**Kick-off: screw-cap conical microtube, 1.5 mL**

Laboratories that store, ship and spin small liquid samples want a resealable tube that goes from freezer to centrifuge without a transfer. We plan a screw-cap conical microtube, used once and sold capped and sterile, at 20 million a year.

**Use**
- Hold 1.5 mL clear of the closure, and let a pipette reach the last drop. Sample must not collect in the thread.
- It lives in racks, blocks and rotors, and need not stand alone.
- Wet gloved fingers open it in at most 1.5 turns. It must seal at a closing torque of 0.2 N·m or less, and survive that torque.
- If the closure relies on a loose part, its absence must show from outside.

**Must fit**
- Holes of 11.0 mm in rotors and 11.0 to 11.6 mm in racks, all 40 mm deep. The tube hangs in them.
- Rack centres of 13.5 mm, every hole filled.
- Storage boxes 50 mm high inside, tube capped.
- A later version will have a tethered cap. Provide a seat on the tube now for its loop, 10 mm bore and 1 mm thick.

**Conditions**
- 20,000 × g in a fixed-angle rotor, filled with 1.5 mL of water.
- Vapour over liquid nitrogen, down to −196 °C.
- One autoclave cycle, empty and vented, 30 minutes at 121 °C.
- No leak at 95 kPa internal pressure, as the air transport rules ask.
- Wiping with 70% ethanol or dilute bleach.

**Mass and cost**
- At most 1.5 g empty, with cap.
- At most 4 euro cents each, capped, bagged and sterile.

Processes and suppliers are open.

The designer's answer:

**What the rotor and the hand ask for**

Two loads govern. In the rotor, 1.5 g of water and about 1.37 g of tube at 20,000 × g weigh 0.00287 × 20,000 × 9.81 = 563 N. I let the tube hang straight outwards from its support, which is harsher than a fixed-angle pocket.

At the cap, 0.2 N·m becomes axial force. With wet friction of 0.19 at the thread (radius 5.35 mm) and at the rim (about 4.6 mm), 200 / (0.32 + 0.19 × 9.95) = 90 N. Pressure is milder: 95 kPa over the whole 10.1 mm neck lifts the cap with 7.6 N.

**Getting 1.5 mL through an 11 mm hole**

The hole fixes the diameter, so length makes the volume. The barrel tapers from 10.3 to 10.0 mm outside, and the bore from 8.4 to 7.9 mm. The inner cone holds 0.37 mL. The 25 mm of bore above it, at a mean 52 mm², holds 1.30 mL. That gives 1.67 mL below the closure in a tube 44 mm high.

A skirt round the cone would let the tube stand. It would run about 14 mm before it meets the cone, and at 0.8 mm thick would add π × 9.5 × 0.8 × 14 = 330 mm³, or 0.30 g. That takes the mass to 1.67 g, over the limit, for something the brief does not need. The cone stays bare, 18 mm long and about 21° included. Its blunt tip has a 1.1 mm floor with a rounded corner inside.

A 12.7 mm flange, 1.8 mm thick and 36.4 mm above the tip, carries the tube. Centred, it overlaps an 11.0 mm hole by 0.85 mm a side and an 11.6 mm hole by 0.55 mm. Below it a groove of 9.9 mm, 1.2 mm high, takes the future tether loop. A ramped 10.8 mm bead retains the loop and still enters the 11.0 mm hole.

**Keeping sample off the thread**

An internal thread would allow a slimmer cap, but liquid and pipette tips would touch its grooves. I put the thread outside and leave the bore smooth. This uses nearly all the rack pitch: an 11.1 mm thread inside a cap 13.2 mm across its ribs.

The thread has one start and 2 mm pitch, and engages over 450°, or 2.5 mm of lift. A 1 mm pitch would need 2.5 turns for the same lift. The helix angle of 3.4° is far below the friction angle of about 11°, so the thread holds itself.

The flanks overlap by 0.4 mm a side, or 0.35 mm once the crest radius is taken off. Over 42 mm of engaged length that is 14.7 mm², so 90 N gives about 6 MPa against a yield near 30 MPa.

**Two seals, because each fails somewhere**

A plug lip alone would be cheapest. Its land is 8.47 mm in an 8.39 mm bore, an interference of 0.08 mm. An error of 0.04 mm on each diameter removes it. A rubber washer alone tolerates such errors, but it would be wetted, and silicone stiffens below about −60 °C. I use both. The lip keeps liquid off the washer and, being the same polymer as the tube, shrinks with it in the cold. The washer is the main seal above that.

The washer is silicone of 70 Shore A, 8 × 9.5 × 1.1 mm. Stretched onto the 8.5 mm lip it thins to about 1.07 mm, and the closed cap leaves it 0.9 mm, a squeeze of 16%. I estimate about 26 N of preload from this, still to be tested, against the 7.6 N of pressure lift.

**Letting the washer be the stop**

The skirt could bottom on the flange for a hard stop. The squeeze would then depend on moulded heights over nearly 6 mm, and 0.1 mm of variation there would take over half of the 0.17 mm squeeze. Instead the skirt stays 0.75 mm clear of the flange and the washer stops the cap.

For that it must be confined. It lies in a channel between the lip and a 10.3 mm wall that reaches 0.4 mm past the rim, leaving 0.1 mm a side to the neck. The washer's 22.7 mm³ fills about 95% of the space between rim and roof, so the torque climbs steeply once it is squeezed.

**Materials inside four cents**

Tube and cap are natural medical polypropylene. It stands 121 °C, ethanol and bleach, and is translucent. Polymethylpentene is clearer, but at roughly €15/kg it would take about 2 cents, half the budget. Polypropylene takes a fraction of a cent. The washer is dark red, so that it shows through the cap.

**Moulding 20 million a year**

The tube is injection moulded, gated at the thick tip, with a long core for the bore. Two splits form thread, flange, groove and bead. Bore and barrel have about 0.5° of draft. With 32 cavities and an assumed 10 s cycle, one tool makes 11,520 an hour, or the year's need in about 1,740 hours.

The cap is injection moulded through a central gate, sunk in a 0.15 mm dimple. A threaded sleeve unscrews from it, so the channel's wall is no wider than the thread's 10.3 mm crest and the sleeve's end can pass. The ribs run along the pull.

The washer is pressed and cured in a many-cavity plate. Moulding it onto the cap would save a feeding step but would tie the cap tool to a second material and its cure. No parts are bought in.

**Assembly**

1. Feed the caps open side up.
2. Drop a washer over the 7.8 mm nose of the lip and push it to the roof with a sleeve. It grips the lip without glue.
3. Check by camera that it is present and flat.
4. Hang the tubes by their flanges and screw the caps on to a set torque.
5. Leak-test samples, bag and sterilise.

**Check against the brief**

- Volume: met, 1.67 mL below the lip for 1.5 mL.
- Last drop and clean thread: met by the smooth bore, rounded floor and outside thread.
- Turns: met, 1.25 of at most 1.5.
- Wet gloved grip: to be tested. Opening at 0.10 N·m takes 100 / 6.6 = 15 N round the ribs.
- Closing torque: to be tested. At the same friction, 26 N of preload takes 26 × 2.21 = 57 N·mm, plus the lip's drag. I allow 0.16 N·m to close and expect 0.10 N·m to open.
- Surviving 0.2 N·m: thread stress is about 6 MPa; spreading of the skirt is to be tested.
- Missing washer visible: to be tested on the line camera.
- Holes: met. The bead is 10.8 mm and 36.4 mm hangs below the flange.
- Rack centres: met in 11.0 mm holes while the flanges sit flat, but barely: 13.24 mm over the ribs and 0.1 mm of shift a tube leave 0.06 mm, and tilted tubes can touch. Met in 11.6 mm holes too, though tubes can shift 0.4 mm there, so neighbouring caps may touch and need nudging apart. Centred caps stand 13.5 − 13.24 = 0.26 mm apart, so every hole can still be filled.
- Box height: met, 45.75 mm capped in 50 mm.
- Tether loop: met, 9.9 × 1.2 mm groove.
- 20,000 × g: not shown, though by calculation the flange itself holds. The wall at the groove has 23.4 mm², so 563 N gives 24 MPa. Bending at the flange's root sets its thickness. With the load at the hole's edge, 0.55 mm out from the groove, a 1.2 mm flange would see 563 / (π × 9.9) × 0.55 × 6 / 1.2² = 41 MPa, past yield. The wall of a 45° pocket takes only the sideways part: 41 × 0.71 = 29 MPa would be left, still at yield. At 1.8 mm the flange sees 41 × (1.2 / 1.8)² = 18 MPa with no help from the pocket. The groove's wall, already at 24 MPa, must also bear the bending that the flange passes into it. It is 0.82 mm thick, so even half of that bending would add 563 / (π × 9.9) × 0.55 / 2 × 6 / 0.82² = 44 MPa, past yield. The true share must be worked out and the wall thickened with a narrower bore, for which 0.17 mL and 0.13 g are to spare, then proved by spinning filled tubes.
- −196 °C: to be tested. Only the lip can be relied on there, and cold polypropylene is brittle. Moulding errors can use up the lip's 0.08 mm, so its tolerances must be settled first.
- Autoclave: to be tested, with the cap half a turn loose. The lip then vents and ¾ turn of thread still holds.
- 95 kPa: to be tested. Estimated preload is over three times the lift.
- Ethanol and bleach: suitable materials, to be tested.
- Sterile as sold: not shown. The method, and a polypropylene grade that stands it, must be chosen.
- Mass: met, 1.37 g of at most 1.5 g.
- Cost: not costed. Cheap polymer, three pieces and no glue serve it, but moulding, assembly, bag and sterilising must be priced against the 4 cents.

Some weak spots stay open. The smooth barrel needs a second hand or a clamp when the cap is turned; if wet gloves slip on it, it needs ribs too. A tilted start can cross the thread, so the neck's plain pilot may have to grow. With the washer as stop, its squeeze depends on how hard the user tightens, so trials must find the least torque that seals.

design.py (build123d, millimetres) builds the pieces and their assembly, and ends with product, the parts list, where each made piece names the folder of its shop programs. Its other words: bodies: what moves as one, the first standing still; joins: how the copies of a body hold; joints: a tree, each at 0 in the pose drawn; holds_by: the pair that keeps a setting, or hand, or load; stops: copies that meet at the end of a range; order: each copy with the way it comes from, and how far; show: about six seconds of the product at work; stands: false if it is held, hung or bolted down; comes_out: pulls right out; tube: a soft hose that may be pinched shut; yearly: how many are made in a year; spec: the ratings, loads, sizes and flows of such a product; lead: screwed in along its way.

FILE: design.py
import math

from build123d import *


# Tube: barrel and flange suit the standard 11.0 to 11.6 hole for 1.5 mL tubes in rotors and racks
TUBE_H = 44
TIP_D, TIP_R = 3.4, 0.9
CONE_D, CONE_H = 10, 18
SEAM_H, SEAM_PROUD = 0.4, 0.05  # the fine ridge where barrel and cone meet
BARREL_D = 10.3
BEAD_D, BEAD_Z, BEAD_H, BEAD_LAND = 10.8, 34.4, 0.8, 0.2
GROOVE_D = 9.9
FLANGE_D, FLANGE_Z, FLANGE_H = 12.7, 36.4, 1.8  # thick enough to carry the filled tube in the rotor
NECK_D, MOUTH_D = 10.1, 8.4
BORE_D, BORE_Z = 7.9, 17
FLOOR_D, FLOOR_Z, FLOOR_R = 2.6, 1.1, 0.9
EDGE, ROOT_R = 0.15, 0.2
LEAD_IN = 0.5  # depth of the chamfer in the mouth

THREAD_D, PITCH = 11.1, 2
CREST_W, CREST_R, FLANK = 0.7, 0.05, 15
THREAD_Z, NECK_TURNS = 37.2, 2.8  # it starts inside the flange and ends under a plain pilot
PLAY = 0.2  # on the diameter, so that the flanks overlap 0.4 a side
CLOSING = 450  # degrees from first catch to tight

# Seal ring: a washer of 70 Shore A, at its free size
RING_H = 1.1
RING_ID, RING_OD = 8, 9.5  # stretched on the lip, it all but fills the channel
SQUEEZE = 0.2

# Cap
CAP_D, CAP_H, CAP_DRAFT, CAP_R = 13, 6.8, 1.5, 0.35
ROOF = 0.85
DIMPLE_D, DIMPLE_H = 2.4, 0.15
RIB_GROUPS, RIBS, RIB_STEP, RIB_START = 4, 9, 7, -33
RIB_R, RIB_H = 0.2, 0.12
FLARE_D = THREAD_D + 0.7  # the skirt's lead-in
CORE_DRAFT = 0.5  # on lip and channel
LIP_D, LIP_H, LIP_WALL = MOUTH_D + 0.1, 2.9, 0.7  # plugs the bore and is widest at its root
NOSE_D, NOSE_H = RING_ID - 0.2, 1  # leads into the ring and into the bore
CHANNEL_D = NECK_D + PLAY  # the ring's outer wall, level with the crest of the cap's thread
CHANNEL_H, CHANNEL_R, STEP_H = 1.3, 0.1, 0.2  # it reaches down past the rim

NECK_Z = FLANGE_Z + FLANGE_H
CEILING = CAP_H - ROOF
STEP_Z = CEILING - CHANNEL_H
RING_Z = TUBE_H - SQUEEZE
CAP_Z = RING_Z + RING_H - CEILING
# The cap's thread bears under the last CLOSING degrees of the neck's, and runs on to the step below the channel
CATCH_Z = THREAD_Z + PITCH * (NECK_TURNS - CLOSING / 360) - CREST_W / 2 - CAP_Z
CAP_THREAD = {"male": False, "d": THREAD_D, "pitch": PITCH, "from": [0, 0, CATCH_Z], "to": [0, 0, STEP_Z - STEP_H]}


def corners(sketch, *points):
    """The sketch's corners at these points."""
    return [sketch.vertices().sort_by_distance(point)[0] for point in points]


def neck_ridge():
    """The neck's thread with rounded starts, rising from +X."""
    foot, crest = NECK_D / 2 - EDGE, THREAD_D / 2
    half = CREST_W / 2 + (crest - foot) * math.tan(math.radians(FLANK))
    land = (crest, -CREST_W / 2), (crest, CREST_W / 2)
    with BuildPart() as thread:
        with BuildSketch(Plane.XZ) as section:
            with BuildLine():
                Polyline((foot, -half), *land, (foot, half), close=True)
            make_face()
            fillet(corners(section, *land), CREST_R)
        sweep(path=Helix(PITCH, PITCH * NECK_TURNS, NECK_D / 2, mode=Mode.PRIVATE), is_frenet=True)
        for turn, way in ((0, -1), (NECK_TURNS, 1)):
            end = Location((0, 0, PITCH * turn), (0, 0, 360 * turn))
            revolve(end * section.sketch.face(), Axis((foot, 0, 0), (0, 0, way)).located(end), 90)
    return thread.part


def make_tube():
    bead_top = BEAD_Z + BEAD_H
    tip, floor = (TIP_D / 2, 0), (FLOOR_D / 2, FLOOR_Z)
    seam = (CONE_D / 2 + SEAM_PROUD, CONE_H), (CONE_D / 2, CONE_H + SEAM_H)
    bead = (BARREL_D / 2, BEAD_Z), (BEAD_D / 2, bead_top - BEAD_LAND), (BEAD_D / 2, bead_top)
    groove = (GROOVE_D / 2, bead_top), (GROOVE_D / 2, FLANGE_Z)
    flange = (FLANGE_D / 2, FLANGE_Z), (FLANGE_D / 2, NECK_Z)
    neck, rim = (NECK_D / 2, NECK_Z), (NECK_D / 2, TUBE_H)
    mouth = (MOUTH_D / 2 + EDGE, TUBE_H), (MOUTH_D / 2, TUBE_H - LEAD_IN)
    with BuildPart() as tube:
        # The wall, up the outside and down the bore
        with BuildSketch(Plane.XZ) as wall:
            with BuildLine():
                Polyline((0, 0), tip, *seam, *bead, *groove, *flange, neck, rim, *mouth,
                         (BORE_D / 2, BORE_Z), floor, (0, FLOOR_Z), close=True)
            make_face()
            fillet(corners(wall, tip), TIP_R)
            fillet(corners(wall, floor), FLOOR_R)
            fillet(corners(wall, *groove, neck), ROOT_R)
            fillet(corners(wall, *flange, rim), EDGE)
        revolve(axis=Axis.Z)
        # Outside thread
        with Locations((0, 0, THREAD_Z)):
            add(neck_ridge())
    return tube.part


def grip_rib():
    """A round rib with its crest at the origin, leaning with the skirt's draft."""
    with BuildPart() as rib:
        with Locations(Location((-RIB_R, 0, -EDGE), (0, -CAP_DRAFT, 0))):
            Cylinder(RIB_R, CAP_H, align=(Align.CENTER, Align.CENTER, Align.MIN))
        fillet(rib.edges().sort_by(Axis.Z)[-1], EDGE)
        split(bisect_by=Plane.XY)
    return rib.part


def make_cap():
    taper = math.tan(math.radians(CORE_DRAFT))
    lip_in, lip_end = LIP_D / 2 - LIP_WALL, CEILING - LIP_H
    shoulder = (CAP_D / 2 - CAP_H * math.tan(math.radians(CAP_DRAFT)), CAP_H)
    # The skirt carries CAP_THREAD, plain at its major diameter: a core that unscrews forms it to its full depth
    skirt = (FLARE_D / 2, 0), (THREAD_D / 2, CATCH_Z), (THREAD_D / 2, STEP_Z - STEP_H), (CHANNEL_D / 2, STEP_Z)
    channel = (CHANNEL_D / 2 - CHANNEL_H * taper, CEILING), (LIP_D / 2, CEILING)
    land, nose = (LIP_D / 2 - (LIP_H - NOSE_H) * taper, lip_end + NOSE_H), (NOSE_D / 2, lip_end)
    lip_mouth, lip_root = (lip_in + LIP_H * taper, lip_end), (lip_in, CEILING)
    dish_r = (DIMPLE_D ** 2 / 4 + DIMPLE_H ** 2) / (2 * DIMPLE_H)
    with BuildPart() as cap:
        # Roof, skirt, seal channel and plug lip
        with BuildSketch(Plane.XZ) as wall:
            with BuildLine():
                Polyline((DIMPLE_D / 2, CAP_H), shoulder, (CAP_D / 2, 0), *skirt, *channel, land, nose,
                         lip_mouth, lip_root, (DIMPLE_D / 2, CEILING))
                # The gate's dimple; a swell under it keeps the roof even
                for z in (CAP_H, CEILING):
                    RadiusArc((DIMPLE_D / 2, z), (0, z - DIMPLE_H), dish_r)
                Line((0, CAP_H - DIMPLE_H), (0, CEILING - DIMPLE_H))
            make_face()
            fillet(corners(wall, shoulder, lip_root), CAP_R)
            fillet(corners(wall, *channel), CHANNEL_R)
            fillet(corners(wall, nose), ROOT_R)
        revolve(axis=Axis.Z)
        # Grip ribs, in groups between smooth panels
        rib = grip_rib()
        for group in range(RIB_GROUPS):
            with PolarLocations(CAP_D / 2 + RIB_H, RIBS, RIB_START + 360 * group / RIB_GROUPS, RIBS * RIB_STEP):
                add(rib)
    return cap.part


def make_seal_ring():
    with BuildPart() as ring:
        with BuildSketch():
            Circle(RING_OD / 2)
            Circle(RING_ID / 2, mode=Mode.SUBTRACT)
        extrude(amount=RING_H)
    return ring.part


if __name__ == "__main__":
    tube, cap, seal_ring = make_tube(), make_cap(), make_seal_ring()
    assembly = Compound(children=[
        Location((0, 0, 0)) * tube,  # Tube-1
        Location((0, 0, CAP_Z)) * cap,  # Cap-1
        Location((0, 0, RING_Z)) * seal_ring,  # Seal ring-1
    ])

# Degrees from tight at which the rim leaves the ring, and the lip's land leaves the bore and lets the tube vent
RING_FREE = 360 * SQUEEZE / PITCH
LIP_FREE = 360 * (LIP_H - NOSE_H - RING_H + SQUEEZE - 0.75 * LEAD_IN) / PITCH
LIFT = 8  # straight up from the end of the thread, until the cap is well clear
OPEN_TORQUE, CLOSE_TORQUE, LIP_TORQUE = 100, 160, 35  # N mm
LIP_DRAG = [[RING_FREE, LIP_TORQUE], [0.75 * LIP_FREE, 2 / 3 * LIP_TORQUE], [LIP_FREE, 1], [CLOSING, 1]]
ON_CAP = {"grip": "Cap-1", "at": [CAP_D / 2, 0, CAP_Z + CAP_H / 2], "hold": "Tube-1", "source": "worked"}
SEALS = [["Seal ring-1", "Tube-1"], ["Cap-1", "Tube-1"]]
IN_RACK = {**ON_CAP, "mate": "tube 1.5 hole", "hold": "rack", "by": ["weight"]}
OFF_THREAD = {**ON_CAP, "mate": "tube neck", "by": ["weight"]}  # the cap is loose, and moves straight
WEIGHT, CAP_WEIGHT = 0.013, 0.003  # N, empty

product = {
    "name": "Screw-cap conical microtube, 1.5 mL",
    "yearly": 20000000,
    "stands": False,  # it hangs in a rack or rotor, or is held
    "pieces": {
        # Natural polypropylene is translucent rather than clear
        "Tube": {"folder": "tube", "material": "PP medical", "finish": "clear"},
        "Cap": {"folder": "cap", "material": "PP medical", "finish": "clear", "threads": [CAP_THREAD]},
        "Seal ring": {"folder": "seal_ring", "material": "silicone", "finish": "#8c1830 rubber"},
    },
    "bodies": {"tube": ["Tube-1"], "cap": ["Cap-1", "Seal ring-1"]},
    "joins": [["Seal ring-1", "Cap-1", "press"]],  # its bore is smaller than the lip, which it grips all round
    "joints": [
        {"name": "unscrew", "type": "screw", "on": "tube", "moves": "cap", "at": [0, 0, TUBE_H], "axis": [0, 0, 1],
         "pitch": PITCH, "range": [0, CLOSING], "comes_out": True, "holds_by": ["Seal ring-1", "Tube-1"]},
    ],
    "stops": [{"joint": "unscrew", "at": 0, "between": ["Seal ring-1", "Tube-1"]}],  # firm once the ring fills its channel
    "order": [
        {"put": ["Tube-1"]},
        {"group": "cap", "steps": [{"put": ["Cap-1"]}, {"put": ["Seal ring-1"], "from": [0, 0, -1], "travel": 8}]},
        {"put": ["@cap"], "from": [0, 0, 1], "travel": 8, "lead": PITCH, "at": [0, 0, 0]},
    ],
    "show": [
        {"move": {"unscrew": LIP_FREE}, "seconds": 1.2},
        {"move": {"unscrew": CLOSING}, "seconds": 1.8},
        {"move": {"unscrew": LIP_FREE}, "seconds": 1.8},
        {"move": {"unscrew": 0}, "seconds": 1.2},
    ],
    "spec": {
        "size": [13.2, 13.2, CAP_Z + CAP_H], "grams": 1.37,
        "mates": [["Tube-1", "tube 1.5"]],
        "wetted": ["Tube-1", "Cap-1", "Seal ring-1"],
        "meets": ["water", "ethanol", "bleach", "autoclave"],
        "range_c": [-196, 121], "bar": 0.95, "rcf": 20000,  # over liquid nitrogen, not in it; autoclaved with the cap half a turn loose
        "loads": [{"in": "Tube-1", "bar": 0.95}, {"joint": "unscrew", "newton_metres": 0.2}],
        "acts": [
            {"act": "tube from hole", **IN_RACK, "from": 0, "to": FLANGE_Z, "curve": [[0, WEIGHT], [FLANGE_Z, WEIGHT]]},
            {"act": "screw cap open", **ON_CAP, "joint": "unscrew", "from": 0, "to": CLOSING, "by": SEALS,
             "curve": [[0, OPEN_TORQUE], *LIP_DRAG]},
            {"act": "take cap off", **OFF_THREAD, "from": 0, "to": LIFT, "curve": [[0, CAP_WEIGHT], [LIFT, CAP_WEIGHT]]},
            {"act": "set cap on", **OFF_THREAD, "from": LIFT, "to": 0, "curve": [[LIFT, -CAP_WEIGHT], [0, -CAP_WEIGHT]]},
            {"act": "screw cap close", **ON_CAP, "joint": "unscrew", "from": CLOSING, "to": 0, "by": SEALS,
             "curve": [*reversed(LIP_DRAG), [0, CLOSE_TORQUE]]},
            {"act": "tube into hole", **IN_RACK, "from": FLANGE_Z, "to": 0, "curve": [[FLANGE_Z, -WEIGHT], [0, -WEIGHT]]},
        ],
    },
}
